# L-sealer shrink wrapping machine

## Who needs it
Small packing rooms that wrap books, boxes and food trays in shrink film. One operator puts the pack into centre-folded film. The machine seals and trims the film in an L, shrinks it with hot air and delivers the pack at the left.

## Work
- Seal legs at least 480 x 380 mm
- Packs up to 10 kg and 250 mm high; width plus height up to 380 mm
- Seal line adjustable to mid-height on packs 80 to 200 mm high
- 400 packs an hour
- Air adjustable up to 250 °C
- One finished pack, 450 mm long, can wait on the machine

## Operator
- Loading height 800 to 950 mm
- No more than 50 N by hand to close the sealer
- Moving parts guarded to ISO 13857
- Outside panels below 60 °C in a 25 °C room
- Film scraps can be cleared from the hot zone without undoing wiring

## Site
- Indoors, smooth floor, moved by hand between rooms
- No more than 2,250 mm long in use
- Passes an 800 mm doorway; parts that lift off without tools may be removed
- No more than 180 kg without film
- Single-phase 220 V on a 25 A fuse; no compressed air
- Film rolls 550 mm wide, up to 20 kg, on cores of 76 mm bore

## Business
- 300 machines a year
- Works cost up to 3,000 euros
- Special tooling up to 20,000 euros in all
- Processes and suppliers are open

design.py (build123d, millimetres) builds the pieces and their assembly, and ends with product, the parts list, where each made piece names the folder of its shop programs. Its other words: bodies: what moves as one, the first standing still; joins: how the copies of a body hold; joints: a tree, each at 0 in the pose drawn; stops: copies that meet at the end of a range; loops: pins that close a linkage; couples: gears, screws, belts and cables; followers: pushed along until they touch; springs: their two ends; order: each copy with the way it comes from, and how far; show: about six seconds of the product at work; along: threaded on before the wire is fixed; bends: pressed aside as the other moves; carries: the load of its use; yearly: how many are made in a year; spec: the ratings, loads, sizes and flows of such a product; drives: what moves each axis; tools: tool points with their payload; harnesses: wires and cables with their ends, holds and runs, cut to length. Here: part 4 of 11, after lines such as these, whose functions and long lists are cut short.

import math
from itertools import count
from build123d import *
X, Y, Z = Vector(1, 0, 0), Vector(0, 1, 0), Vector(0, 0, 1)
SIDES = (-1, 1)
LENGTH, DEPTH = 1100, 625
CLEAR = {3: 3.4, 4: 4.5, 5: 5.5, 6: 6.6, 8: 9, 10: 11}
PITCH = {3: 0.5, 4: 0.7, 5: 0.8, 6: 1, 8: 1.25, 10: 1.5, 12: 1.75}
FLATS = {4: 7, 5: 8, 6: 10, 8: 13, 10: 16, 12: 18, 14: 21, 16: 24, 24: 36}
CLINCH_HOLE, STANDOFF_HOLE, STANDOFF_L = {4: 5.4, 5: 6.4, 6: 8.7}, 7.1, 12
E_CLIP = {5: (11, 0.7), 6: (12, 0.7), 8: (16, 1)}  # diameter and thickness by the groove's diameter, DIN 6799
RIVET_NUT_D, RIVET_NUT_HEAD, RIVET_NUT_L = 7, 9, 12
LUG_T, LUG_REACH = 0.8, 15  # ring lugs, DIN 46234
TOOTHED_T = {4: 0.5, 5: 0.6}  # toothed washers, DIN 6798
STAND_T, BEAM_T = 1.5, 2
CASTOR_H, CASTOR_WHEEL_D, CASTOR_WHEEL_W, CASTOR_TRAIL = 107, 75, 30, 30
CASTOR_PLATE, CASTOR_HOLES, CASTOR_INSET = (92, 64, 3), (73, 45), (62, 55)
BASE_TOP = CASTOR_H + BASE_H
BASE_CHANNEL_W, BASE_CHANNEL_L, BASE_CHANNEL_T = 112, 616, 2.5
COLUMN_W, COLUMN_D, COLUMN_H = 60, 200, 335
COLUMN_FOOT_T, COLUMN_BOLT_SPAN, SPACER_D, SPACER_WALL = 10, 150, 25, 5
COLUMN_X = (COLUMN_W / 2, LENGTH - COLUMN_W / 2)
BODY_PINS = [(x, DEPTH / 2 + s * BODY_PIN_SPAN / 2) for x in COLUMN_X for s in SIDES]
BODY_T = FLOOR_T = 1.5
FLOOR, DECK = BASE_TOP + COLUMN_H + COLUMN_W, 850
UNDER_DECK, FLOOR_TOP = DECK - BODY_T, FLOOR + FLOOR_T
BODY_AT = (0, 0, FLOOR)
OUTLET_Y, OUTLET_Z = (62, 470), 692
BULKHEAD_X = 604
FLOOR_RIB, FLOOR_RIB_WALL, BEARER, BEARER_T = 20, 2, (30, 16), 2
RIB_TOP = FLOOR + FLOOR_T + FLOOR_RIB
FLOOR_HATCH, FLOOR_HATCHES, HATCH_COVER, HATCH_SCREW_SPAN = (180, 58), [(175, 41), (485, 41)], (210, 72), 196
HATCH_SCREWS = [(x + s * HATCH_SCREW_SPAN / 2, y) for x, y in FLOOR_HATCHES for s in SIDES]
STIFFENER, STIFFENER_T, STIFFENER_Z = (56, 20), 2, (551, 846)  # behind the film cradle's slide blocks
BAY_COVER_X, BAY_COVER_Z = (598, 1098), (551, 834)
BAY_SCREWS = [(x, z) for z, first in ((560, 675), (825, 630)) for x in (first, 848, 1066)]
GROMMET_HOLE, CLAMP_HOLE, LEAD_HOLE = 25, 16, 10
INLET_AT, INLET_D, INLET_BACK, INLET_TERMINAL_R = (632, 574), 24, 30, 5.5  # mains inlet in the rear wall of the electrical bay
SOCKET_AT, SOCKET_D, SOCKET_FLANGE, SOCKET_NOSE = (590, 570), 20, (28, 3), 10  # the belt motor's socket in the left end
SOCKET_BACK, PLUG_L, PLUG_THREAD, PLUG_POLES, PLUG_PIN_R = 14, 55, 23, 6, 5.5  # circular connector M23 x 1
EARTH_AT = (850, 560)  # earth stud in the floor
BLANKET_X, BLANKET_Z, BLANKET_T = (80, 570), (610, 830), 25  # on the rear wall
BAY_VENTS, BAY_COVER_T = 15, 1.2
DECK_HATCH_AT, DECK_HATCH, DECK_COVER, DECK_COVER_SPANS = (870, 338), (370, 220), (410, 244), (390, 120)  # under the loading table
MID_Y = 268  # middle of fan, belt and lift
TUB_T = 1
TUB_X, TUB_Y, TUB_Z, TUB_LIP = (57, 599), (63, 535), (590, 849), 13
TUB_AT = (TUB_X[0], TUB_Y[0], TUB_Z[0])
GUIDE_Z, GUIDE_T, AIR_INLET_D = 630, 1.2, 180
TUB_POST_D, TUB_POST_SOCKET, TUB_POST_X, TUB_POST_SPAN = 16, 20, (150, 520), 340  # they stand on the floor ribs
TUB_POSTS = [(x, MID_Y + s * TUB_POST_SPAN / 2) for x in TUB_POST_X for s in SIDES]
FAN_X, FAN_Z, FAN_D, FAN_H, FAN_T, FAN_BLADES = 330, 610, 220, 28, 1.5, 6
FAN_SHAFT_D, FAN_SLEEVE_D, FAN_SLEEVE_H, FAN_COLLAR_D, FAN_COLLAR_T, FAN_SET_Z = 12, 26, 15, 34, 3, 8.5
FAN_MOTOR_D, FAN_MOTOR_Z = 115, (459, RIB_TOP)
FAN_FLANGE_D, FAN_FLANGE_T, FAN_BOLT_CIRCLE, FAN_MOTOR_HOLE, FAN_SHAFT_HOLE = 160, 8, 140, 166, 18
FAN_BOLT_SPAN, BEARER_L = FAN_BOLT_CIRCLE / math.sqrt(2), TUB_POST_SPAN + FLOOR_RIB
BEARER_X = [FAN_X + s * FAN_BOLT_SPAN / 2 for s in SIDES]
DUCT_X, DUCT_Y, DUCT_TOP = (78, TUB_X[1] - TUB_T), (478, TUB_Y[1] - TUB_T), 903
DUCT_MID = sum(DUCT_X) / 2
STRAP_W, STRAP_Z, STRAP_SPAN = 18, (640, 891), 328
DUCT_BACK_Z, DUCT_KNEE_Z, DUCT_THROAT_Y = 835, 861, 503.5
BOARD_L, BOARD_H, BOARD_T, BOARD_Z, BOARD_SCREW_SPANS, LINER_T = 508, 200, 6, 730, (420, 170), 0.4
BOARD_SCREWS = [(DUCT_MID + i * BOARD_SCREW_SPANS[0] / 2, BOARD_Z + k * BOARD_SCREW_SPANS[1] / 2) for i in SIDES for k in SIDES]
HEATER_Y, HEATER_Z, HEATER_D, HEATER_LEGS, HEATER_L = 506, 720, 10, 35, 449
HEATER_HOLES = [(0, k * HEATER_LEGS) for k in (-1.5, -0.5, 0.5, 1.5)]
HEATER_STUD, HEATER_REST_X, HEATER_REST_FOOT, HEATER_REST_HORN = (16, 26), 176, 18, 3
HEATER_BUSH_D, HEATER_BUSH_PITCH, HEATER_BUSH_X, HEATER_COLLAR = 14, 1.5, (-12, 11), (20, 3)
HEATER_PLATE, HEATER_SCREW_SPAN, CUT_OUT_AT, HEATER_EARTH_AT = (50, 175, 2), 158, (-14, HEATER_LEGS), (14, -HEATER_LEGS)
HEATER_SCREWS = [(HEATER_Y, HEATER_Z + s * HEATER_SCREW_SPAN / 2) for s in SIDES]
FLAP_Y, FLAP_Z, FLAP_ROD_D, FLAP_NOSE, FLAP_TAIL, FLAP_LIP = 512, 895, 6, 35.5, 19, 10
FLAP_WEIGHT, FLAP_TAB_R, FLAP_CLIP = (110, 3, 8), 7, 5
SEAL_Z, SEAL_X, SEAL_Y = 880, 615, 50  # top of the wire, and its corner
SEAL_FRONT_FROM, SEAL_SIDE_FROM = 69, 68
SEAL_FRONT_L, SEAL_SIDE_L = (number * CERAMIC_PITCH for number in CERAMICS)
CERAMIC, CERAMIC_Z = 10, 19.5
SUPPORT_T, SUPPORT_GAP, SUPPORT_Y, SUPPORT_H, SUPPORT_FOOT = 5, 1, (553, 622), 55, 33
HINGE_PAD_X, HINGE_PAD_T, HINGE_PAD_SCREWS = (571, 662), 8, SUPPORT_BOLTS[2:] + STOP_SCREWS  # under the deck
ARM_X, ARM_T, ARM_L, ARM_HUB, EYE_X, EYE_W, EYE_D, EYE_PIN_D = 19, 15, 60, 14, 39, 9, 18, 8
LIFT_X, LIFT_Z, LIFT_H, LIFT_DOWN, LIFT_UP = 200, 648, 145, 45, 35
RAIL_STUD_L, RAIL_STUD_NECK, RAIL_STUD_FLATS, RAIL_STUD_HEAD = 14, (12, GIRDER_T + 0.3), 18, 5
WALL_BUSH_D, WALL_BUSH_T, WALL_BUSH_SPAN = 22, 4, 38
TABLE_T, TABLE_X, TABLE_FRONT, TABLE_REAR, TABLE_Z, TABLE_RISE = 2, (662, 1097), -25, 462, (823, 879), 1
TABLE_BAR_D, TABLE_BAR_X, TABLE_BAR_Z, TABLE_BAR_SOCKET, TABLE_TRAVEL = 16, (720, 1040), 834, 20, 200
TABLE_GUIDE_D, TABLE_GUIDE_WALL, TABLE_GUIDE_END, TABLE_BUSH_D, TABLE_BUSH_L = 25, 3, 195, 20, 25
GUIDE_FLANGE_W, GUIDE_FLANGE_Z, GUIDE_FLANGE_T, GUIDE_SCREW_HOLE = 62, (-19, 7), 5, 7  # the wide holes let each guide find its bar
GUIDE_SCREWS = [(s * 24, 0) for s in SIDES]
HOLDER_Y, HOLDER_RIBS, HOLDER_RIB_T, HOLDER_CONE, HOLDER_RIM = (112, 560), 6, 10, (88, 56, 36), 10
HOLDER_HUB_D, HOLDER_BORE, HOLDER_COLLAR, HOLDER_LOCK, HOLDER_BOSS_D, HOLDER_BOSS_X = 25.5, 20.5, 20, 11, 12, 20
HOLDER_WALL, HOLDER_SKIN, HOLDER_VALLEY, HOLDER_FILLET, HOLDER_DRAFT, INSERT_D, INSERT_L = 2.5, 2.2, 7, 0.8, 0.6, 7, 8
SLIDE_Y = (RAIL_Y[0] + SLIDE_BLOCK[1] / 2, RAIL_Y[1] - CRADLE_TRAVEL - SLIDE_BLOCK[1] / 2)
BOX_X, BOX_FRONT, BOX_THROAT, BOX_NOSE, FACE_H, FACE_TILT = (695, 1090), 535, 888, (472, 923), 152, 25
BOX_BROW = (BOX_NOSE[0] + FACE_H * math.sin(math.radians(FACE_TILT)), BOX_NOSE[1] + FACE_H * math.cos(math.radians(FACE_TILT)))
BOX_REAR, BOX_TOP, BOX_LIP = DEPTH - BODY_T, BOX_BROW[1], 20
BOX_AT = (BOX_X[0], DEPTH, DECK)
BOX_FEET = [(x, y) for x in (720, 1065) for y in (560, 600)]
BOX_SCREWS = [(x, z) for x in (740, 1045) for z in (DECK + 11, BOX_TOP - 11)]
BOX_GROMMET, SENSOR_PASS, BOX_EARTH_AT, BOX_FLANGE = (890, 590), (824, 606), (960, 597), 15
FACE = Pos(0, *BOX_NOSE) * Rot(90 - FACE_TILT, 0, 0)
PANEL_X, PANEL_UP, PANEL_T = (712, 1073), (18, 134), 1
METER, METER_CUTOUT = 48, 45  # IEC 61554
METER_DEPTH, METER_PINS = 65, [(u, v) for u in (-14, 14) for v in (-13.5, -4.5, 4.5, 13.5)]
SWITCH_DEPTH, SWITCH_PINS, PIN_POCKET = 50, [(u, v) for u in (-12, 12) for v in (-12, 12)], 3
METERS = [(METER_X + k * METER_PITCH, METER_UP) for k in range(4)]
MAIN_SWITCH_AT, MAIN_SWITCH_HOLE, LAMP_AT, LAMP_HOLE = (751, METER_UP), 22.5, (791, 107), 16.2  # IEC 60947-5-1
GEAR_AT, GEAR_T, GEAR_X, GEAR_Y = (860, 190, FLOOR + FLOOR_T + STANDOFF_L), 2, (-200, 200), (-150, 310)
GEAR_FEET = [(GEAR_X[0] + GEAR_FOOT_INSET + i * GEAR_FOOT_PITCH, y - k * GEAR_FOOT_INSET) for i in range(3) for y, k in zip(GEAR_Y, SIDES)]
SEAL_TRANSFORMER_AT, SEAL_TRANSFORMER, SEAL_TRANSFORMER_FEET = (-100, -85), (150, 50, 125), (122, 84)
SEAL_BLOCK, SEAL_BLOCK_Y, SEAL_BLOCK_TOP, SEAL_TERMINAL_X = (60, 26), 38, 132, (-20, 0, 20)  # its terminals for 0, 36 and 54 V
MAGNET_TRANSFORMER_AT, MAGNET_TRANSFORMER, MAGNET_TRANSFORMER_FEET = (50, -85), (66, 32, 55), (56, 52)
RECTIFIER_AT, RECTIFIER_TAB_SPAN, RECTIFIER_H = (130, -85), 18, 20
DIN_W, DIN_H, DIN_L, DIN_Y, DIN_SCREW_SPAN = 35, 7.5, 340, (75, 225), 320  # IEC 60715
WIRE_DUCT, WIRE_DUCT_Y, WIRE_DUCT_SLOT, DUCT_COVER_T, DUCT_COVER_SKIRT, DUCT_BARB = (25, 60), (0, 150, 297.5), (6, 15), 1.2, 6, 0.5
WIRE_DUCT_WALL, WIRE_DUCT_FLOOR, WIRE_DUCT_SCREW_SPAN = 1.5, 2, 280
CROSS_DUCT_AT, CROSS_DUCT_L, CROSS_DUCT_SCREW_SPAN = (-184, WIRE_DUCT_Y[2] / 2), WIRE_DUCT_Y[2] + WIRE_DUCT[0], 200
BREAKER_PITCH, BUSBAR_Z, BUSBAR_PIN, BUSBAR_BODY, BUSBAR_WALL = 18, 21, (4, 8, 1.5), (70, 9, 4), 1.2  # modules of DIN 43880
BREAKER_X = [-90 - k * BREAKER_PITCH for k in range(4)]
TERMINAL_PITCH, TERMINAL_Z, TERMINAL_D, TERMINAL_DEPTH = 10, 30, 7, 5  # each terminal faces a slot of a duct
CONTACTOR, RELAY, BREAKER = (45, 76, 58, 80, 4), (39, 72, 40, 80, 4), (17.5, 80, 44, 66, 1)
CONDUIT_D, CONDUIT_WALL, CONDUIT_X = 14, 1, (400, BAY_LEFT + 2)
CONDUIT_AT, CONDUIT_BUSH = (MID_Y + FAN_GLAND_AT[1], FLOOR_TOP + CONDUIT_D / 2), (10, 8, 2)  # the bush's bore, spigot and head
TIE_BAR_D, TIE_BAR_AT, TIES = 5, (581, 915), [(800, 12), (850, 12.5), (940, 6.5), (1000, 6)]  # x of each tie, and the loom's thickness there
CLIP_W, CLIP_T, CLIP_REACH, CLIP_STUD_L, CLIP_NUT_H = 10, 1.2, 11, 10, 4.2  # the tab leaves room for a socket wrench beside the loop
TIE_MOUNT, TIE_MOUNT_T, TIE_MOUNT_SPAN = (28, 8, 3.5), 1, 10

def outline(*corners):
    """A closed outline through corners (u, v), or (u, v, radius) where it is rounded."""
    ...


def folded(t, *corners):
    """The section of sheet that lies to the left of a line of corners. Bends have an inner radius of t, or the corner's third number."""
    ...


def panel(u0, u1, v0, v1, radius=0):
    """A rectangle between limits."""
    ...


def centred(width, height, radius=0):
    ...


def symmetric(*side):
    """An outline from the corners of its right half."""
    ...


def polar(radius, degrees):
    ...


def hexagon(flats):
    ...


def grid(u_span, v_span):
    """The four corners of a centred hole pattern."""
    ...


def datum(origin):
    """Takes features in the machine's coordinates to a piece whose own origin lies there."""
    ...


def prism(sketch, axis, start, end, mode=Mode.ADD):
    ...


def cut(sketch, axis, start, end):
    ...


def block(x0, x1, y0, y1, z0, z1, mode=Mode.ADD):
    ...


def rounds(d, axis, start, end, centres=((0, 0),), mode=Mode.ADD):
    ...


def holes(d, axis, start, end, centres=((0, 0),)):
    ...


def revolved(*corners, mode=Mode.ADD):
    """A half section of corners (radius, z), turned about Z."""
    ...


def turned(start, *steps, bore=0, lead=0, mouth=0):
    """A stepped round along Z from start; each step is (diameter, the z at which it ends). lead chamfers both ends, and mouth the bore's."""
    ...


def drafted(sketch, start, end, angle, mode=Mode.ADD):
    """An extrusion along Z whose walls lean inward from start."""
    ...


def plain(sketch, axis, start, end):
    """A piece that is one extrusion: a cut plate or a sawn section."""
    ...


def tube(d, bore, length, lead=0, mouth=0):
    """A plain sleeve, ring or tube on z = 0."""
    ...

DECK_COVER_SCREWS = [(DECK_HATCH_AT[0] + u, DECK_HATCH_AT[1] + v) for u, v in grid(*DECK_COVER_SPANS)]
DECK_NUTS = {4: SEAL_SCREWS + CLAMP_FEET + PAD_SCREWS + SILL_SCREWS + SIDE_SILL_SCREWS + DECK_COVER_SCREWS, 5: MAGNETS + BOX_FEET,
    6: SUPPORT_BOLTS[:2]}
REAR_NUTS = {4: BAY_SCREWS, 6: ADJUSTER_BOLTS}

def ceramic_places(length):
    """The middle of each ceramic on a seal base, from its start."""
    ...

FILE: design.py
def holder_cone(inset):
    """Trims what is being built to the cone of the core holder, or to one that lies so far inside it."""
    wide, narrow, long = HOLDER_CONE
    slope = math.atan2((wide - narrow) / 2, long - HOLDER_RIM)
    knee = (wide / 2 - inset - HOLDER_RIM * math.tan(math.radians(HOLDER_DRAFT)), HOLDER_RIM - inset * math.tan(slope / 2))
    nose = (narrow / 2 - inset * math.tan(math.pi / 4 - slope / 2), long - inset)
    radius = 2 * HOLDER_WALL - inset
    revolved((0, -1), (wide / 2 - inset, -1), (*knee, radius), (*nose, radius), (0, long - inset), mode=Mode.INTERSECT)


def holder_rib(inset):
    """The corners of a rib along +x that necks in toward the hub, or of an outline that lies so far inside it; the first is its root."""
    half, lean = HOLDER_RIB_T / 2 - inset, math.pi / HOLDER_RIBS
    root = (HOLDER_VALLEY / 2 + inset) / math.sin(lean)
    shoulder, radius = root + half / math.tan(lean), 2 * HOLDER_WALL - inset
    return (root, 0, inset / 2), (shoulder, -half, radius), (HOLDER_CONE[0], -half, 0), (HOLDER_CONE[0], half, 0), (shoulder, half, radius)


def holder_star():
    """The ribs, with a flat-bottomed valley between each two."""
    foot = Vector(HOLDER_HUB_D / 2 + 0.1, -HOLDER_VALLEY / 2).rotate(Axis.Z, 180 / HOLDER_RIBS)
    rib = (foot.X, -foot.Y, HOLDER_FILLET), *holder_rib(0)[1:], (foot.X, foot.Y, HOLDER_FILLET)
    corners = [(Vector(u, v).rotate(Axis.Z, (k + 0.5) * 360 / HOLDER_RIBS), r) for k in range(HOLDER_RIBS) for u, v, r in rib]
    return outline(*[(corner.X, corner.Y, r) for corner, r in corners])


def holder_moulding():
    """Six hollow ribs form a cone that centres a film core of 76. The mould parts at z = 0, and cores the ribs from the back."""
    long, hub, boss, lean = HOLDER_CONE[2], HOLDER_HUB_D / 2, HOLDER_BOSS_D / 2, math.tan(math.radians(HOLDER_DRAFT))
    lock, seat, stud = Plane((0, 0, -HOLDER_LOCK), z_dir=-X), HOLDER_BOSS_X - INSERT_L, CLEAR[6] / 2
    with BuildPart() as pocket:
        drafted(outline(*holder_rib(HOLDER_WALL)), -1, long, HOLDER_DRAFT)
        holder_cone(HOLDER_SKIN)
        fillet(pocket.faces().sort_by(Axis.Z)[-1].edges().sort_by(Axis.X)[0], HOLDER_FILLET)
    with BuildPart() as p:
        revolved((0, 1), (hub + 2, 1), (hub + 2, 0), (hub, 0, HOLDER_FILLET), (hub - HOLDER_COLLAR * lean, -HOLDER_COLLAR, 1), (0, -HOLDER_COLLAR))
        prism(holder_star(), Z, -HOLDER_COLLAR, 0, Mode.INTERSECT)
        with Locations(lock):
            revolved((0, 0), (boss, 0), (boss - HOLDER_BOSS_X * lean, HOLDER_BOSS_X, 0.5), (0, HOLDER_BOSS_X))
        fillet(p.edges(Select.LAST).filter_by(GeomType.BSPLINE), HOLDER_FILLET)
        with BuildPart():
            drafted(holder_star(), 0, long, HOLDER_DRAFT)
            holder_cone(0)
        with PolarLocations(0, HOLDER_RIBS, 180 / HOLDER_RIBS):
            add(pocket.part, mode=Mode.SUBTRACT)
        with Locations(lock):
            revolved((0, boss), (stud, boss), (stud, seat - 1), (INSERT_D / 2, seat), (INSERT_D / 2, HOLDER_BOSS_X), (0, HOLDER_BOSS_X),
                mode=Mode.SUBTRACT)
    return p.part


def make_core_holder():
    with BuildPart() as p:
        add(holder_moulding())
        holes(HOLDER_BORE, Z, -HOLDER_COLLAR, HOLDER_CONE[2])
    return p.part


def make_insert():
    with BuildPart() as p:
        turned(-INSERT_L, (INSERT_D, 0), bore=6)
    return p.part


def make_lock_knob(stud):
    """The stud's tip is the origin."""
    with BuildPart() as p:
        turned(0, (6, stud), (13, stud + 6), (26, stud + 16), lead=0.6)
        holes(8, Z, stud + 6, stud + 16, [polar(14.5, 60 * k) for k in range(6)])
    return p.part


# Control box and switchgear


def face_cutouts(start, end):
    for centre in METERS:
        cut(Pos(*centre) * centred(METER_CUTOUT + 0.3, METER_CUTOUT + 0.3), Z, start, end)
    holes(MAIN_SWITCH_HOLE, Z, start, end, [MAIN_SWITCH_AT])
    cut(Pos(*MAIN_SWITCH_AT) * panel(-1.6, 1.6, 0, 24.1 - MAIN_SWITCH_HOLE / 2), Z, start, end)  # the standard's key notch
    holes(LAMP_HOLE, Z, start, end, [LAMP_AT])


def make_control_shell():
    corners = (BOX_REAR, BOX_TOP - BOX_LIP), (BOX_REAR, BOX_TOP), BOX_BROW, BOX_NOSE, (BOX_FRONT, BOX_THROAT), (BOX_FRONT, DECK)
    with BuildPart() as p, datum(BOX_AT):
        prism(folded(BODY_T, *corners), X, BOX_X[0] + BODY_T, BOX_X[1] - BODY_T)
        with Locations(FACE):
            face_cutouts(-2 * BODY_T, 1)
        holes(CLINCH_HOLE[4], Y, BOX_REAR - BODY_T, BOX_REAR, BOX_SCREWS)
    return p.part


def make_control_side():
    r = 2 * BODY_T
    corners = (BOX_REAR, DECK), (BOX_REAR, BOX_TOP, r), (*BOX_BROW, r), (*BOX_NOSE, r), (BOX_FRONT, BOX_THROAT, BODY_T), (BOX_FRONT, DECK)
    with BuildPart() as p, datum((0, DEPTH, DECK)):
        prism(outline(*corners), X, 0, BODY_T)
    return p.part


def make_control_floor():
    """The box's sides are spot welded to its end flanges."""
    t, relief, through = BODY_T, 2 * BODY_T + 0.5, (Z, DECK, DECK + BODY_T)
    x0, x1, front = BOX_X[0] + t, BOX_X[1] - t, BOX_FRONT + t
    with BuildPart() as p, datum(BOX_AT):
        prism(folded(t, (front, DECK), (BOX_REAR, DECK), (BOX_REAR, DECK + BOX_LIP)), X, x0 + relief, x1 - relief)
        prism(folded(t, (x0, DECK + BOX_FLANGE), (x0, DECK), (x1, DECK), (x1, DECK + BOX_FLANGE)), Y, front, BOX_REAR - relief)
        holes(CLEAR[5], *through, BOX_FEET)
        holes(GROMMET_HOLE + 8, *through, [BOX_GROMMET])
        holes(LEAD_HOLE + 8, *through, [SENSOR_PASS])
        holes(5, *through, [BOX_EARTH_AT])
        holes(CLINCH_HOLE[4], Y, BOX_REAR - t, BOX_REAR, BOX_SCREWS)
    return p.part


def make_control_back():
    with BuildPart() as p, datum(BOX_AT):
        prism(panel(*BOX_X, DECK + 0.5, BOX_TOP - 0.5, 2), Y, BOX_REAR, DEPTH)
        holes(CLEAR[4], Y, BOX_REAR, DEPTH, BOX_SCREWS)
    return p.part


def make_control_panel():
    with BuildPart() as p, datum((PANEL_X[0], PANEL_UP[0], 0)):
        prism(panel(*PANEL_X, *PANEL_UP, 4), Z, 0, PANEL_T)
        face_cutouts(0, PANEL_T)
    return p.part


def make_instrument():
    """A dial timer or controller, with two pilot lights and the ticks of its scale."""
    with BuildPart() as p:
        prism(centred(METER, METER, 2), Z, 0, 10)
        prism(centred(METER_CUTOUT, METER_CUTOUT), Z, -METER_DEPTH, 0)
        holes(6, Z, -METER_DEPTH, PIN_POCKET - METER_DEPTH, METER_PINS)
        rounds(3, Z, 10, 11, [(s * 19, 19) for s in SIDES])
        with PolarLocations(0, 11, start_angle=-50, angular_range=280, endpoint=True):
            block(16.5, 20, -0.3, 0.3, 9.7, 10, Mode.SUBTRACT)
        holes(6.05, Z, -5, 10)
    return p.part


def make_dial():
    with BuildPart() as p:
        revolved((0, -5), (3, -5), (3, 10.2), (15, 10.2), (15, 12), (11, 13), (10, 21, 2), (0, 21))
        block(-0.6, 0.6, 9, 15, 11, 14)  # pointer
    return p.part


def make_instrument_clip():
    return plain(centred(METER + 6, METER + 6, 2) - centred(METER_CUTOUT, METER_CUTOUT), Z, -8, 0)


def make_main_switch():
    with BuildPart() as p:
        prism(centred(METER, METER, 3), Z, 0, 8)
        cut(centred(METER - 6, METER - 6, 2), Z, 7, 8)
        rounds(22, Z, -14, 0)
        block(-1.5, 1.5, 0, 12.6, -PANEL_T - BODY_T + 0.3, 0)
        holes(6.05, Z, -5, 8)
    return p.part


def make_main_switch_knob():
    with BuildPart() as p:
        turned(-5, (6, 7.2), (32, 13))
        prism(outline((-5, -17, 3), (5, -17, 3), (3.5, 19, 3), (-3.5, 19, 3)), Z, 9, 27)
    return p.part


def make_switch_block():
    with BuildPart() as p:
        prism(centred(43, 43, 4), Z, -SWITCH_DEPTH, 0)
        holes(7, Z, -SWITCH_DEPTH, PIN_POCKET - SWITCH_DEPTH, SWITCH_PINS)
        holes(22, Z, -13, 0)
    return p.part


def make_lamp():
    with BuildPart() as p:
        revolved((0, -40), (6, -40), (6, -16), (8, -16), (8, 0), (10.5, 0), (10.5, 4), (9.5, 4), (9.5, 12, 5), (0, 12))
    return p.part


def gear_screws():
    """The M4 screws on the switchgear plate: (x, y, thickness of what each holds)."""
    feet = [(SEAL_TRANSFORMER_AT, SEAL_TRANSFORMER_FEET), (MAGNET_TRANSFORMER_AT, MAGNET_TRANSFORMER_FEET)]
    return (
        [(x + u, y + v, 2) for (x, y), spans in feet for u, v in grid(*spans)]
        + [(s * DIN_SCREW_SPAN / 2, y, 1) for s in SIDES for y in DIN_Y]
        + [(s * WIRE_DUCT_SCREW_SPAN / 2, y, WIRE_DUCT_FLOOR) for s in SIDES for y in WIRE_DUCT_Y]
        + [(CROSS_DUCT_AT[0], CROSS_DUCT_AT[1] + s * CROSS_DUCT_SCREW_SPAN / 2, WIRE_DUCT_FLOOR) for s in SIDES]
        + [(*RECTIFIER_AT, 5)]
    )


def make_gear_plate():
    """It is wired on the bench, slid in from the rear on its standoffs, and screwed down from under the body."""
    with BuildPart() as p:
        prism(panel(*GEAR_X, *GEAR_Y, 4), Z, -GEAR_T, 0)
        holes(STANDOFF_HOLE, Z, -GEAR_T, 0, GEAR_FEET)
        holes(4, Z, -GEAR_T, 0, [screw[:2] for screw in gear_screws()])
    return p.part


def winding_terminals(core, side):
    """The two ends of a transformer's secondary (-1) or primary (1)."""
    wide, stack, _ = core
    return [(s * TERMINAL_PITCH, side * (stack / 2 + wide / 6 + 4), DIN_H + TERMINAL_Z) for s in SIDES]


def transformer(core, feet, sides):
    wide, stack, high = core
    x, y, z = winding_terminals(core, 1)[1]
    prism(centred(wide, feet[1] + 14), Z, 0, 2)
    prism(centred(wide, stack), Z, 2, 2 + high)
    prism(centred(0.64 * wide, stack + wide / 3, wide / 8), Z, 2 + high / 5, 2 + 0.8 * high)
    rounds(wide / 14, Y, -stack / 2 - 3, stack / 2 + 3, [(u, 2 + high / 2 + v) for u, v in grid(5 * wide / 6, 0.8 * high)])  # core bolts
    for s in sides:
        block(-x - 6, x + 6, 0, s * (y + TERMINAL_DEPTH), z - 6, z + 6)
        holes(TERMINAL_D, Y, s * y, s * (y + TERMINAL_DEPTH), [(-x, z), (x, z)])
    holes(CLEAR[4], Z, 0, 2, grid(*feet))


def make_seal_transformer():
    """The secondary's terminals stand on top, their screws toward the deck's hatch and the rear opening."""
    top, back = SEAL_BLOCK_TOP, SEAL_BLOCK_Y + SEAL_BLOCK[1] / 2
    with BuildPart() as p:
        transformer(SEAL_TRANSFORMER, SEAL_TRANSFORMER_FEET, [1])
        prism(Pos(0, SEAL_BLOCK_Y) * centred(*SEAL_BLOCK), Z, 0.8 * SEAL_TRANSFORMER[2], top)
        holes(TERMINAL_D, Z, top - TERMINAL_DEPTH, top, [(x, SEAL_BLOCK_Y) for x in SEAL_TERMINAL_X])
        holes(TERMINAL_D, Y, back - 3, back, [(x, top - 12) for x in SEAL_TERMINAL_X])
    return p.part


def make_magnet_transformer():
    with BuildPart() as p:
        transformer(MAGNET_TRANSFORMER, MAGNET_TRANSFORMER_FEET, SIDES)
    return p.part


def make_rectifier():
    with BuildPart() as p:
        prism(centred(28.5, 28.5, 2), Z, 0, 8)
        with GridLocations(RECTIFIER_TAB_SPAN, RECTIFIER_TAB_SPAN, 2, 2):
            block(-3.15, 3.15, -0.4, 0.4, 8, RECTIFIER_H)
        holes(CLEAR[4], Z, 0, 8)
        holes(9, Z, 5, 8)
    return p.part


def make_din_rail():
    half = DIN_W / 2
    with BuildPart() as p:
        prism(folded(1, (-half, DIN_H - 1), (-13.5, DIN_H - 1), (-13.5, 0), (13.5, 0), (13.5, DIN_H - 1), (half, DIN_H - 1)), X, -DIN_L / 2,
            DIN_L / 2)
        holes(CLEAR[4], Z, 0, 1, [(s * DIN_SCREW_SPAN / 2, 0) for s in SIDES])
    return p.part


def slotted_duct(length, screw_span):
    (wide, high), (gap, sill) = WIRE_DUCT, WIRE_DUCT_SLOT
    half, catch = wide / 2, high - DUCT_COVER_SKIRT
    wall = [(half, 0), (half, catch), (half - DUCT_BARB, catch), (half - DUCT_BARB, catch + 2), (half, catch + 2), (half, high),
        (half - WIRE_DUCT_WALL, high), (half - WIRE_DUCT_WALL, WIRE_DUCT_FLOOR)]
    prism(symmetric(*wall), X, -length / 2, length / 2)
    with GridLocations(TERMINAL_PITCH, 0, int(length / TERMINAL_PITCH) - 1, 1):
        block(-gap / 2, gap / 2, -wide, wide, sill, high, Mode.SUBTRACT)
    holes(CLEAR[4], Z, 0, WIRE_DUCT_FLOOR, [(s * screw_span / 2, 0) for s in SIDES])


def make_wiring_duct():
    with BuildPart() as p:
        slotted_duct(DIN_L, WIRE_DUCT_SCREW_SPAN)
    return p.part


def make_cross_duct():
    """Both walls are broken out in line with each of the three long ducts; there the cables from the body come in."""
    wide, high = WIRE_DUCT
    with BuildPart() as p:
        slotted_duct(CROSS_DUCT_L, CROSS_DUCT_SCREW_SPAN)
        with Locations(*[(y - CROSS_DUCT_AT[1], 0) for y in WIRE_DUCT_Y]):
            block(-wide / 2, wide / 2, -wide, wide, WIRE_DUCT_FLOOR, high, Mode.SUBTRACT)
    return p.part


def make_duct_cover(length):
    half, t, low = WIRE_DUCT[0] / 2, DUCT_COVER_T, -DUCT_COVER_SKIRT
    section = symmetric((half + t, t), (half + t, low), (half, low), (half - DUCT_BARB, low + 2), (half, low + 2), (half, 0))
    return plain(section, X, -length / 2, length / 2)


def make_fan_conduit():
    """Through it the fan motor's cable is pushed under the oven's blanket, where no hand reaches."""
    return tube(CONDUIT_D, CONDUIT_D - 2 * CONDUIT_WALL, CONDUIT_X[1] - CONDUIT_X[0])


def make_conduit_bush():
    bore, spigot, head = CONDUIT_BUSH
    with BuildPart() as p:
        turned(-spigot, (CONDUIT_D - 2 * CONDUIT_WALL + 0.1, 0), (CONDUIT_D - 0.5, head), bore=bore, lead=0.3, mouth=0.5)
    return p.part


def make_tie_bar():
    """It spans the control box under the instruments, and takes the loom's weight off their terminals."""
    return tube(TIE_BAR_D, 0, BOX_X[1] - BOX_X[0] - 2 * BODY_T)


def make_tie_mount():
    """A bridge with two feet; the cable lies on it along X, and the tie goes under it."""
    (long, wide, high), t, half = TIE_MOUNT, TIE_MOUNT_T, TIE_MOUNT_SPAN / 2
    section = symmetric((half + t, high), (half + t, t), (long / 2, t), (long / 2, 0), (half, 0), (half, high - t))
    return plain(section, Y, -wide / 2, wide / 2)


def make_cable_clip(d):
    """Its stud stands at the origin, and the cable runs along X."""
    loop, along = [(CLIP_REACH + d / 2, CLIP_T + d / 2)], (X, -CLIP_W / 2, CLIP_W / 2)
    with BuildPart() as p:
        prism(panel(-CLIP_W / 2, loop[0][0], 0, 2 * CLIP_T), *along)
        rounds(d + 2 * CLIP_T, *along, loop)
        holes(d, *along, loop)
        holes(CLEAR[4], Z, 0, 2 * CLIP_T)
    return p.part


def device_terminal(size, way, side):
    """The floor of a wire's entry, in the front (-1) or the rear (1) of a unit on the mounting rail."""
    _, long, _, _, ways = size
    return (way - (ways - 1) / 2) * TERMINAL_PITCH, side * (long / 2 - TERMINAL_DEPTH), TERMINAL_Z


def rail_device(size):
    """A unit that snaps over the lips of the mounting rail, whose top is z = 0. Wires enter from the sides, and are clamped from above."""
    wide, long, shoulder, high, ways = size
    lip, nose, along = DIN_W / 2, min(22.5, long / 2 - 14), [device_terminal(size, way, 1)[0] for way in range(ways)]
    screws = [(x, s * (long / 2 - TERMINAL_D)) for x in along for s in SIDES]
    side = (lip, 0), (lip, -1), (lip - 0.6, -1), (lip, -4), (long / 2, -4), (long / 2, shoulder), (nose, shoulder), (nose, high)
    prism(symmetric(*side), X, -wide / 2, wide / 2)
    for s in SIDES:
        holes(TERMINAL_D, Y, s * long / 2, s * (long / 2 - TERMINAL_DEPTH), [(x, TERMINAL_Z) for x in along])
    holes(TERMINAL_D, Z, shoulder - 3, shoulder, screws)
    with Locations(*screws):
        cut(centred(TERMINAL_D - 2, 1), Z, shoulder - 4, shoulder)


def make_contactor():
    top = CONTACTOR[3]
    with BuildPart() as p:
        rail_device(CONTACTOR)
        cut(centred(22, 14) - centred(16, 6), Z, top - 4, top)  # the armature shows in a window
    return p.part


def make_breaker():
    top, (wide, long, thick) = BREAKER[3], BUSBAR_PIN
    with BuildPart() as p:
        rail_device(BREAKER)
        block(-5, 5, 2, 10, top, top + 8)
        cut(Pos(0, BUSBAR_Z) * centred(wide, thick), Y, BREAKER[1] / 2 - long, BREAKER[1] / 2)  # the busbar's own clamp, under the wire's
    return p.part


def make_busbar():
    """A copper comb, with a pin in the rear of each breaker."""
    (wide, long, thick), (span, deep, _), t = BUSBAR_PIN, BUSBAR_BODY, BUSBAR_WALL
    with BuildPart() as p:
        prism(centred(span - 2 * t, thick), Y, t, deep - t)
        with GridLocations(BREAKER_PITCH, 0, len(BREAKER_X), 1):
            prism(centred(wide, thick), Y, -long, t)
    return p.part


def make_busbar_cover():
    """It shuts the comb's back in, and lets only the pins out."""
    (wide, _, thick), (span, deep, high), t = BUSBAR_PIN, BUSBAR_BODY, BUSBAR_WALL
    with BuildPart() as p:
        prism(centred(span, high), Y, 0, deep)
        cut(centred(span - 2 * t, thick), Y, t, deep - t)
        with GridLocations(BREAKER_PITCH, 0, len(BREAKER_X), 1):
            cut(centred(wide, thick), Y, 0, t)
    return p.part


def make_relay():
    with BuildPart() as p:
        rail_device(RELAY)
    return p.part


def make_delay_relay():
    top = RELAY[3]
    with BuildPart() as p:
        rail_device(RELAY)
        turned(top - 1, (26, top + 6), lead=1)
    return p.part


def make_terminal_block(size):
    with BuildPart() as p:
        rail_device(size)
    return p.part


INLET_TERMINALS = [polar(INLET_TERMINAL_R, 90 + 120 * k) for k in range(3)]  # earth, live and neutral
PLUG_PINS = [polar(PLUG_PIN_R, 360 * k / PLUG_POLES) for k in range(PLUG_POLES)]


def make_mains_inlet():
    with BuildPart() as p:
        turned(-INLET_BACK, (INLET_D - 4, -16), (INLET_D, 0), (38, 4), (32, 22))
        holes(TERMINAL_D, Z, -INLET_BACK, TERMINAL_DEPTH - INLET_BACK, INLET_TERMINALS)
        holes(26, Z, 4, 22)
        rounds(4, Z, 4, 18, [polar(7, 90 + 120 * k) for k in range(3)])
    return p.part


def make_motor_socket():
    face = SOCKET_FLANGE[1] + SOCKET_NOSE
    with BuildPart() as p:
        turned(-SOCKET_BACK, (SOCKET_D, 0), SOCKET_FLANGE, (PLUG_THREAD, face), lead=0.5)
        holes(2, Z, face - SOCKET_NOSE, face, PLUG_PINS)
    return p.part


def make_motor_plug():
    """Its coupling ring screws on to the socket by hand."""
    ring = SOCKET_FLANGE[0]
    with BuildPart() as p:
        turned(0, (ring, 18), (ring - 4, 42), (15, PLUG_L), lead=1)
        holes(PLUG_THREAD, Z, 0, SOCKET_NOSE + 1)
        rounds(2, Z, 2, SOCKET_NOSE + 1, PLUG_PINS)
    return p.part


def make_grommet(hole):
    """Its groove grips sheet that lies under z = 0."""
    with BuildPart() as p:
        turned(-BODY_T - 2, (hole + 3, -BODY_T), (hole, 0), (hole + 3, 2), bore=hole - 3, lead=0.8)
    return p.part


# Standard fasteners: a screw's head bears on z = 0, and nuts and washers stand on it


def shank(d, length):
    revolved((0, -length), (d / 2 - 0.45, -length), (d / 2, 0.45 - length), (d / 2, 0), (0, 0))


def hex_head(flats, high):
    corner = flats / math.sqrt(3)
    prism(hexagon(flats), Z, 0, high)
    revolved((flats / 2, high), (corner + 0.1, high), (corner + 0.1, high - 0.07 * flats), mode=Mode.SUBTRACT)


def make_cap_screw(d, length):
    head, key = {3: (5.5, 2.5), 4: (7, 3), 5: (8.5, 4), 6: (10, 5), 8: (13, 6)}[d]
    with BuildPart() as p:
        shank(d, length)
        revolved((0, 0), (head / 2, 0), (head / 2, 0.9 * d), (head / 2 - 0.1 * d, d), (0, d))
        cut(hexagon(key), Z, 0.45 * d, d)
    return p.part


def make_button_screw(d, length):
    head, key = {4: (7.6, 2.5), 5: (9.5, 3), 6: (10.5, 4)}[d]
    with BuildPart() as p:
        shank(d, length)
        revolved((0, 0), (head / 2, 0), (head / 2, 0.1 * d), (0.33 * head, 0.55 * d, 0.4 * d), (0, 0.55 * d))
        cut(hexagon(key), Z, 0.2 * d, d)
    return p.part


def make_pan_screw(d, length):
    head, high = {4: (8, 3.1), 5: (9.5, 3.7)}[d]
    with BuildPart() as p:
        shank(d, length)
        revolved((0, 0), (head / 2, 0), (head / 2, high, 0.55 * high), (0, high))
        with PolarLocations(0, 2, angular_range=180):
            block(-0.27 * head, 0.27 * head, -0.5, 0.5, 0.4 * high, high, Mode.SUBTRACT)
    return p.part


def make_thumb_screw(d, length):
    with BuildPart() as p:
        shank(d, length)
        turned(0, (2 * d, 1.5 * d), (4 * d, 1.5 * d + 3.5), lead=0.4)
    return p.part


def make_countersunk_screw(d, length):
    with BuildPart() as p:
        shank(d, length)
        revolved((0, 0), (0, -1.12 * d), (1.12 * d, 0))
        cut(hexagon(0.625 * d), Z, -0.45 * d, 0)
    return p.part


def make_set_screw(d, length):
    with BuildPart() as p:
        shank(d, length)
        cut(hexagon(d / 2), Z, -0.45 * d, 0)
    return p.part


def make_bolt(d, length):
    with BuildPart() as p:
        hex_head(FLATS[d], {6: 4, 8: 5.3, 10: 6.4}[d])
        shank(d, length)
    return p.part


def make_nut(d, high, flats=None):
    with BuildPart() as p:
        hex_head(flats or FLATS[d], high)
        holes(d, Z, 0, high)
    return p.part


def make_clinch_nut(d):
    with BuildPart() as p:
        turned(-0.9, (CLINCH_HOLE[d], 0), {4: (7.9, 2), 5: (8.7, 2), 6: (11, 4)}[d], bore=d)
    return p.part


def make_e_clip(bore):
    d, t = E_CLIP[bore]
    with BuildPart() as p:
        turned(0, (d, t), bore=bore)
        block(0, d, -0.35 * bore, 0.35 * bore, 0, t, Mode.SUBTRACT)
    return p.part


def make_rivet_nut():
    """Its countersunk head lies flush under z = 0."""
    r, head = RIVET_NUT_D / 2, RIVET_NUT_HEAD / 2
    with BuildPart() as p:
        revolved((2.5, 0), (head, 0), (r, r - head), (r, -RIVET_NUT_L), (2.5, -RIVET_NUT_L))
    return p.part


def make_ring_lug(d):
    """The palm lies on z = 0, and the barrel points along +x."""
    barrel = [(0, d / 2)]
    with BuildPart() as p:
        rounds(2 * d - 0.5, Z, 0, LUG_T)
        block(0, LUG_REACH, -d / 3, d / 3, 0, LUG_T)
        rounds(d - 0.2, X, LUG_REACH - 7, LUG_REACH, barrel)
        holes(d - 2 * LUG_T - 0.2, X, LUG_REACH - 7, LUG_REACH, barrel)
        holes(d + 0.3, Z, 0, LUG_T)
    return p.part


# The parts list: each piece's material or catalogue name, and where its copies stand

PIECES, PLACES, WHERE = {}, {}, {}
GREY, BLACK, ZINC, STAINLESS, ALUMINIUM = "#c4c7c9 paint", "#1c1c20 paint", "zinc steel", "stainless steel", "aluminium"
SHEET, MILD, STRONG, BRIGHT = "steel DC01", "mild steel S235", "structural steel S355", "free-cutting steel 11SMnPb30"
OVEN_SHEET = "stainless steel 430"
PROFILE, BRONZE, ACETAL, LAMINATE = "aluminium 6063-T6", "bronze CuSn12", "acetal (POM)", "phenolic laminate"


def listed(name, entry, places):
    """Enters copies of a piece, and gives their names."""
    PIECES[name] = entry
    names = []
    for place in places if isinstance(places, list) else [places]:
        PLACES.setdefault(name, []).append(place)
        names.append(f"{name}-{len(PLACES[name])}")
        WHERE[names[-1]] = place
    return names


def made(name, material, finish, places, **more):
    return listed(name, {"folder": name.lower().replace(" ", "_"), "material": material, "finish": finish, **more}, places)


def bought(name, sold_as, places, **more):
    return listed(name, {"bought": sold_as, **more}, places)


STANDARDS = {
    "Cap screw": "ISO4762", "Button screw": "ISO7380", "Pan screw": "ISO7045", "Countersunk screw": "ISO10642", "Set screw": "ISO4026",
    "Bolt": "ISO4017", "Nut": "ISO4032", "Thin nut": "ISO4035", "Clinch nut": "CLINCH", "Washer": "ISO7089", "E clip": "DIN6799",
}


def standard(kind, size, places):
    return bought(f"{kind} {size}", f"{STANDARDS[kind]} {size}", places, finish="blackened steel" if kind in ("Set screw", "E clip") else ZINC)


def black_screws(size, places):
    return bought(f"Black screw {size}", f"{STANDARDS['Button screw']} {size}", places, finish="blackened steel")


def thread(male, d, start, end, pitch=None):
    return {"male": male, "d": d, "pitch": pitch or PITCH[d], "from": list(start), "to": list(end)}


def at(x, y, z, way=Z, across=None):
    """A place with the piece's z along way and its x along across."""
    return Plane((x, y, z), x_dir=across or (Y if abs(way.X) > 0.9 else X), z_dir=way).location


def placed(name, piece):
    return [place * piece for place in PLACES[name]]


def on(copies, *offsets):
    """Places given in the coordinates of each of these copies."""
    return [WHERE[copy] * offset for copy in copies for offset in offsets]


def weld_nuts(places):
    return bought("Weld nut M8", "weld nut DIN 929 M8", places, material=MILD, finish="steel", grams=5,
        threads=[thread(False, 8, (0, 0, 0), (0, 0, 6.5))])


def ring_lugs(d, places):
    return bought(f"Ring lug M{d}", f"ring lug DIN 46234 for M{d}, nickel plated", places, material="copper", finish="nickel", grams=1)

def toothed_washers(d, places):
    """They bite through the paint, and earth what they lie on."""
    return bought(f"Toothed washer M{d}", f"toothed lock washer DIN 6798 M{d}", places, material="spring steel", finish=ZINC, grams=0.2)


def earth_point(place, kind, size):
    """A toothed washer, a lug, and the nut or screw that holds them."""
    lug = place * Pos(0, 0, TOOTHED_T[5])
    return toothed_washers(5, place) + ring_lugs(5, lug) + standard(kind, size, lug * Pos(0, 0, LUG_T))


# Stand
CASTOR_POSE = [(-1, -1, -3, "Braked castor"), (1, -1, 8, "Castor"), (-1, 1, 0, "Castor"), (1, 1, 24, "Braked castor")]  # corner, swivel, kind
CASTOR_AT = [(LENGTH / 2 + i * (LENGTH / 2 - CASTOR_INSET[0]), DEPTH / 2 + k * (DEPTH / 2 - CASTOR_INSET[1])) for i, k, *_ in CASTOR_POSE]
CASTOR_BOLTS = [(x + u, y + v) for x, y in CASTOR_AT for u, v in grid(*CASTOR_HOLES)]
base_plate = made("Base plate", SHEET, GREY, Pos(LENGTH / 2, DEPTH / 2, BASE_TOP))
base_channels = made("Base channel", MILD, GREY, [at(LENGTH / 2 + s * (LENGTH / 2 - CASTOR_INSET[0]), DEPTH / 2, CASTOR_H, Z, s * X) for s in SIDES])
base_rib = made("Base rib", SHEET, GREY, Pos(LENGTH / 2, DEPTH / 2, BASE_TOP - STAND_T))
base_spacers = made("Base spacer", MILD, GREY, [Pos(x, (DEPTH + s * COLUMN_BOLT_SPAN) / 2, CASTOR_H + BASE_CHANNEL_T) for x in COLUMN_X
    for s in SIDES])
castor_nuts = weld_nuts([Pos(x, y, CASTOR_H + BASE_CHANNEL_T) for x, y in sorted(CASTOR_BOLTS)])
castor_bolts = standard("Bolt", "M8x12", [at(x, y, CASTOR_H - CASTOR_PLATE[2], -Z) for x, y in CASTOR_BOLTS])


def castor(x, y, swivel, kind):
    sold_as, turn = f"swivel {kind.lower()} 75 x 30, 80 kg, plate 92 x 64", Pos(x, y, CASTOR_H) * Rot(0, 0, swivel)
    return (
        bought(f"{kind} plate", sold_as, Pos(x, y, CASTOR_H), material=MILD, finish=ZINC, grams=180)
        + bought(f"{kind} fork", sold_as, turn, material=MILD, finish=ZINC, grams=260)
        + bought(f"{kind} wheel", sold_as, turn * at(CASTOR_TRAIL, 0, CASTOR_WHEEL_D / 2 - CASTOR_H, Y), material="PP", finish="#33121a plastic",
            grams=140)
    )


castors = [castor(x, y, *pose[2:]) for (x, y), pose in zip(CASTOR_AT, CASTOR_POSE)]
column_channels = made("Column channel", SHEET, GREY, [at(x, DEPTH / 2, BASE_TOP, Z, s * X) for x, s in zip(COLUMN_X, SIDES)])
column_plates = made("Column plate", SHEET, GREY, on(column_channels, Pos(-COLUMN_W / 2, 0, 0)))
column_feet = made("Column foot", MILD, GREY, on(column_channels, Pos()))
column_beams = made("Column beam", MILD, GREY, on(column_channels, Pos(0, 0, COLUMN_H + COLUMN_W / 2)))
beam_caps = made("Beam cap", SHEET, GREY, on(column_beams, *[at(0, s * (DEPTH / 2 - STAND_T), 0, s * Y) for s in SIDES]))
column_bolts = standard("Bolt", "M10x60", on(base_spacers, at(0, 0, -BASE_CHANNEL_T, -Z)))

# Body
body_wrap = made("Body wrap", SHEET, GREY, Pos(BODY_AT))
body_floor = made("Body floor", SHEET, GREY, Pos(BODY_AT))
end_left = made("Body end left", SHEET, GREY, Pos(BODY_AT))
end_right = made("Body end right", SHEET, GREY, Pos(LENGTH - BODY_T, 0, FLOOR))
bulkhead = made("Bulkhead", SHEET, GREY, Pos(BULKHEAD_X, 0, FLOOR))
outlet_liner = made("Outlet liner", SHEET, GREY, Pos(0, OUTLET_Y[0], OUTLET_Z))
floor_ribs = made("Floor rib", MILD, GREY, [Pos(0, MID_Y + s * TUB_POST_SPAN / 2, RIB_TOP - FLOOR_RIB / 2) for s in SIDES])
bearers = made("Motor bearer", SHEET, GREY, [Pos(x, MID_Y, RIB_TOP) for x in BEARER_X])
bearer_nuts = standard("Clinch nut", "M6", on(bearers, *[Pos(0, s * FAN_BOLT_SPAN / 2, BEARER_T) for s in SIDES]))
floor_covers = made("Floor cover", SHEET, GREY, [Pos(x, y, FLOOR) for x, y in FLOOR_HATCHES])
hatch_nuts = standard("Clinch nut", "M4", [Pos(x, y, FLOOR + FLOOR_T) for x, y in HATCH_SCREWS])
hatch_screws = standard("Pan screw", "M4x6", [at(x, y, FLOOR - FLOOR_T, -Z) for x, y in HATCH_SCREWS])
stiffeners = made("End stiffener", SHEET, GREY, [Pos(LENGTH - BODY_T, y, STIFFENER_Z[0]) for y in SLIDE_Y])
gusset = made("Hinge gusset", MILD, GREY, Pos(EYE_X, DEPTH - BODY_T, UNDER_DECK))
hinge_pad = made("Hinge pad", MILD, GREY, Pos(HINGE_PAD_X[0], SUPPORT_Y[0], UNDER_DECK))
body_pins = made("Body pin", MILD, GREY, [Pos(x, y, FLOOR) for x, y in BODY_PINS])
pin_bolts = standard("Bolt", "M8x20", [at(x, y, FLOOR - COLUMN_W, -Z) for x, y in BODY_PINS])
table_guides = made("Table guide", MILD, GREY, [at(x, BODY_T, TABLE_BAR_Z, Y) for x in TABLE_BAR_X])
guide_hanger = made("Guide hanger", SHEET, GREY, Pos(TABLE_BAR_X[0], TABLE_GUIDE_END, TABLE_BAR_Z))
guide_flanges = made("Guide flange", MILD, GREY, [Pos(x, y, TABLE_BAR_Z) for y in (BODY_T, TABLE_GUIDE_END - GUIDE_FLANGE_T) for x in TABLE_BAR_X])
flange_washers = bought("Guide washer", "large washer DIN 9021 M5",
    [at(x + u, y, TABLE_BAR_Z + v, way) for y, way in ((0, -Y), (TABLE_GUIDE_END + TABLE_T, Y)) for x in TABLE_BAR_X for u, v in GUIDE_SCREWS],
    material=MILD, finish=ZINC, grams=1.5)
flange_screws = standard("Button screw", "M5x12", on(flange_washers, Pos(0, 0, 1.2)))
deck_nuts = [nut for d, centres in DECK_NUTS.items() for nut in standard("Clinch nut", f"M{d}", [at(x, y, UNDER_DECK, -Z) for x, y in centres])]
rear_nuts = [nut for d, centres in REAR_NUTS.items() for nut in standard("Clinch nut", f"M{d}", [at(x, DEPTH - BODY_T, z, -Y) for x, z in centres])]
bush_nuts = standard("Clinch nut", "M4", [at(BODY_T, MID_Y + s * WALL_BUSH_SPAN / 2, LIFT_Z, X) for s in SIDES])
earth_studs = bought("Earth stud", "STUD M5x12", [at(*EARTH_AT, FLOOR, Z, -Y), at(*BOX_EARTH_AT, DECK, Z, -X)])
floor_earth, box_earth = (earth_point(place, "Nut", "M5") for place in on(earth_studs, Pos(0, 0, BODY_T)))
bay_cover = made("Electrical cover", SHEET, GREY, Pos(BAY_COVER_X[0], DEPTH, BAY_COVER_Z[0]))
bay_washers = toothed_washers(4, [at(x, DEPTH + BAY_COVER_T, z, Y) for x, z in BAY_SCREWS])
bay_screws = standard("Pan screw", "M4x8", on(bay_washers, Pos(0, 0, TOOTHED_T[4])))
deck_cover = made("Deck cover", SHEET, GREY, Pos(*DECK_HATCH_AT, DECK))
deck_washers = toothed_washers(4, [Pos(x, y, DECK + BAY_COVER_T) for x, y in DECK_COVER_SCREWS])
deck_screws = standard("Button screw", "M4x8", on(deck_washers, Pos(0, 0, TOOTHED_T[4])))

# Hot air
BURNT = "#8a7c74 paint"
fan_box = made("Fan box", OVEN_SHEET, STAINLESS, Pos(TUB_AT))
tub_left = made("Fan box end left", OVEN_SHEET, STAINLESS, Pos(TUB_AT))
tub_right = made("Fan box end right", OVEN_SHEET, STAINLESS, Pos(DUCT_X[1], *TUB_AT[1:]))
tub_posts = made("Fan box post", "stainless steel 304", STAINLESS, [Pos(x, y, (RIB_TOP + GUIDE_Z) / 2) for x, y in TUB_POSTS])
heater_box = made("Heater box", OVEN_SHEET, BURNT, Pos(TUB_AT))
heater_back = made("Heater box back", OVEN_SHEET, BURNT, Pos(DUCT_MID, DUCT_Y[1], DUCT_BACK_Z))
straps = made("Heater box strap", OVEN_SHEET, BURNT, [Pos(DUCT_MID + s * STRAP_SPAN / 2, DUCT_Y[0], STRAP_Z[0]) for s in SIDES])
boards = made("Insulating board", "ceramic fibre board", "white", [at(DUCT_MID, DUCT_Y[0] + TUB_T, BOARD_Z, Y), at(DUCT_MID, DUCT_Y[1], BOARD_Z, -Y)])
board_screws = standard("Button screw", "M4x12", [at(x, y, z, way) for y, way in ((DUCT_Y[0], -Y), (TUB_Y[1], Y)) for x, z in BOARD_SCREWS])
board_liners = made("Board liner", OVEN_SHEET, STAINLESS, on(boards, Pos(0, 0, BOARD_T)))
board_nuts = standard("Nut", "M4", on(board_screws, at(0, 0, -TUB_T - BOARD_T - LINER_T, -Z)))
floor_blanket = bought("Floor blanket", "mineral wool felt 20 thick, 600 C, cut 542 x 472", Pos(TUB_AT), material="mineral wool felt",
    finish="#cbbd8e", grams=460)
rear_blanket = bought("Rear blanket", "mineral wool felt 25 thick, 600 C, cut 490 x 220",
    Pos(sum(BLANKET_X) / 2, DEPTH - BODY_T, sum(BLANKET_Z) / 2), material="mineral wool felt", finish="#cbbd8e", grams=270)
air_guide = made("Air guide", OVEN_SHEET, STAINLESS, Pos(TUB_AT))
rail_studs = made("Rail stud", "stainless steel 303", STAINLESS, [Pos(x, y, GUIDE_Z + GUIDE_T) for x, y in TUB_POSTS],
    threads=[thread(True, 8, (0, 0, 0), (0, 0, -RAIL_STUD_L))])
tub_bolts = standard("Bolt", "M8x35", [at(x, y, FLOOR, -Z) for x, y in TUB_POSTS])
FAN_MOTOR = "long-shaft flange motor 220 V 120 W 2800 rpm, class H, with capacitor and 1 m of silicone cable"
fan_motor = bought("Fan motor", FAN_MOTOR, at(FAN_X, MID_Y, FAN_MOTOR_Z[1], Z, Y), material="aluminium A380", finish="#9a9da0 paint", grams=3400)
fan_shaft = bought("Fan motor shaft", FAN_MOTOR, at(FAN_X, MID_Y, FAN_MOTOR_Z[1], Z, Y), material="steel C45", finish="steel", grams=93)
fan_sleeve = made("Fan sleeve", "stainless steel 304", STAINLESS, at(FAN_X, MID_Y, FAN_Z, Z, Y))
fan = made("Fan", "stainless steel 304", STAINLESS, Pos(FAN_X, MID_Y, FAN_Z))
fan_blades = made("Fan blade", "stainless steel 304", STAINLESS,
    on(fan, *[Rot(0, 0, k * 360 / FAN_BLADES) * Pos(0, 0, FAN_T / 2) for k in range(FAN_BLADES)]))
fan_set_screw = standard("Set screw", "M6x8", on(fan_sleeve, at(FAN_SHAFT_D / 2 - 1 + 8, 0, FAN_SET_Z, X)))
fan_screws = standard("Cap screw", "M6x16", on(bearer_nuts, at(0, 0, -BEARER_T - FAN_FLANGE_T, -Z)))
heater_plate = made("Heater plate", "stainless steel 304", STAINLESS, Pos(TUB_X[1], HEATER_Y, HEATER_Z))
HEATER_THREADS = [thread(True, d, (start, 0, s * HEATER_LEGS / 2), (end, 0, s * HEATER_LEGS / 2), pitch)
    for d, pitch, (start, end) in ((HEATER_BUSH_D, HEATER_BUSH_PITCH, (0, HEATER_BUSH_X[1])), (4, PITCH[4], HEATER_STUD)) for s in SIDES]
heaters = bought("Heater", "finned tubular hairpin heater 220 V 1400 W, 10 x 450, bushes M14x1.5",
    on(heater_plate, *[Pos(0, 0, s * HEATER_LEGS) for s in SIDES]), material="stainless steel 304", finish=STAINLESS, grams=630,
    threads=HEATER_THREADS)
heater_nuts = standard("Thin nut", "M14x1.5", on(heater_plate, *[at(HEATER_PLATE[2], u, v, X) for u, v in HEATER_HOLES]))
heater_rest = made("Heater rest", OVEN_SHEET, STAINLESS, Pos(HEATER_REST_X, HEATER_Y, TUB_Z[0] + TUB_T))
stud_nuts = standard("Thin nut", "M4", on(heater_plate, *[at(HEATER_STUD[0], u, v, X) for u, v in HEATER_HOLES]))
link_lugs = ring_lugs(4, on(stud_nuts, Pos(0, 0, 2)))
feed_lugs = ring_lugs(4, on(link_lugs[1::2], at(0, 0, LUG_T, Z, -X)))
lug_nuts = standard("Nut", "M4", on(link_lugs[::2] + feed_lugs, Pos(0, 0, LUG_T)))
thermocouple = bought("Thermocouple", "thermocouple type K, probe 3 x 120, M5, with 0.7 m of screened lead",
    on(heater_plate, at(HEATER_PLATE[2], 0, 0, X)), material="stainless steel 304", finish=STAINLESS, grams=15,
    threads=[thread(True, 5, (0, 0, 0), (0, 0, -8))])
# The heater plate, which the cut-out feels, stands at about 180 C with the controller set to 300.
cut_out = bought("Cut out", "ceramic thermal cut-out 250 V 16 A, opens at 210 C, M4 stud", on(heater_plate, at(HEATER_PLATE[2], *CUT_OUT_AT, X)),
    material="ceramic steatite", finish="white", grams=8, threads=[thread(True, 4, (0, 0, 0), (0, 0, -6))])
heater_earth = earth_point(*on(heater_plate, at(HEATER_PLATE[2], *HEATER_EARTH_AT, X, -Y)), "Pan screw", "M5x6")
heater_clinch = standard("Clinch nut", "M5", [at(DUCT_X[1] - TUB_T, y, z, -X) for y, z in HEATER_SCREWS])
heater_screws = standard("Cap screw", "M5x10", [at(TUB_X[1] + HEATER_PLATE[2], y, z, X) for y, z in HEATER_SCREWS])
flap = made("Flap", OVEN_SHEET, BURNT, Pos(DUCT_MID, FLAP_Y, FLAP_Z))
flap_weight = made("Flap weight", OVEN_SHEET, STAINLESS, Pos(DUCT_MID, FLAP_Y - FLAP_NOSE - TUB_T, DUCT_TOP - FLAP_LIP))
flap_rod = made("Flap rod", "stainless steel 303", STAINLESS, at(DUCT_MID, FLAP_Y, FLAP_Z, X))
flap_clips = standard("E clip", FLAP_CLIP, [at(x + s * 0.1, FLAP_Y, FLAP_Z, s * X, -Z) for x, s in zip(DUCT_X, SIDES)])

# Lower seal
seal_bases = made("Seal base front", PROFILE, ALUMINIUM, Pos(SEAL_FRONT_FROM, SEAL_Y, DECK))
seal_bases += made("Seal base side", PROFILE, ALUMINIUM, at(SEAL_X, SEAL_SIDE_FROM, DECK, Z, Y))
ceramics = made("Ceramic", "ceramic steatite", "#e6e1d3",
    [WHERE[base] * Pos(s, 0, CERAMIC_Z) for base, long in zip(seal_bases, (SEAL_FRONT_L, SEAL_SIDE_L)) for s in ceramic_places(long)])
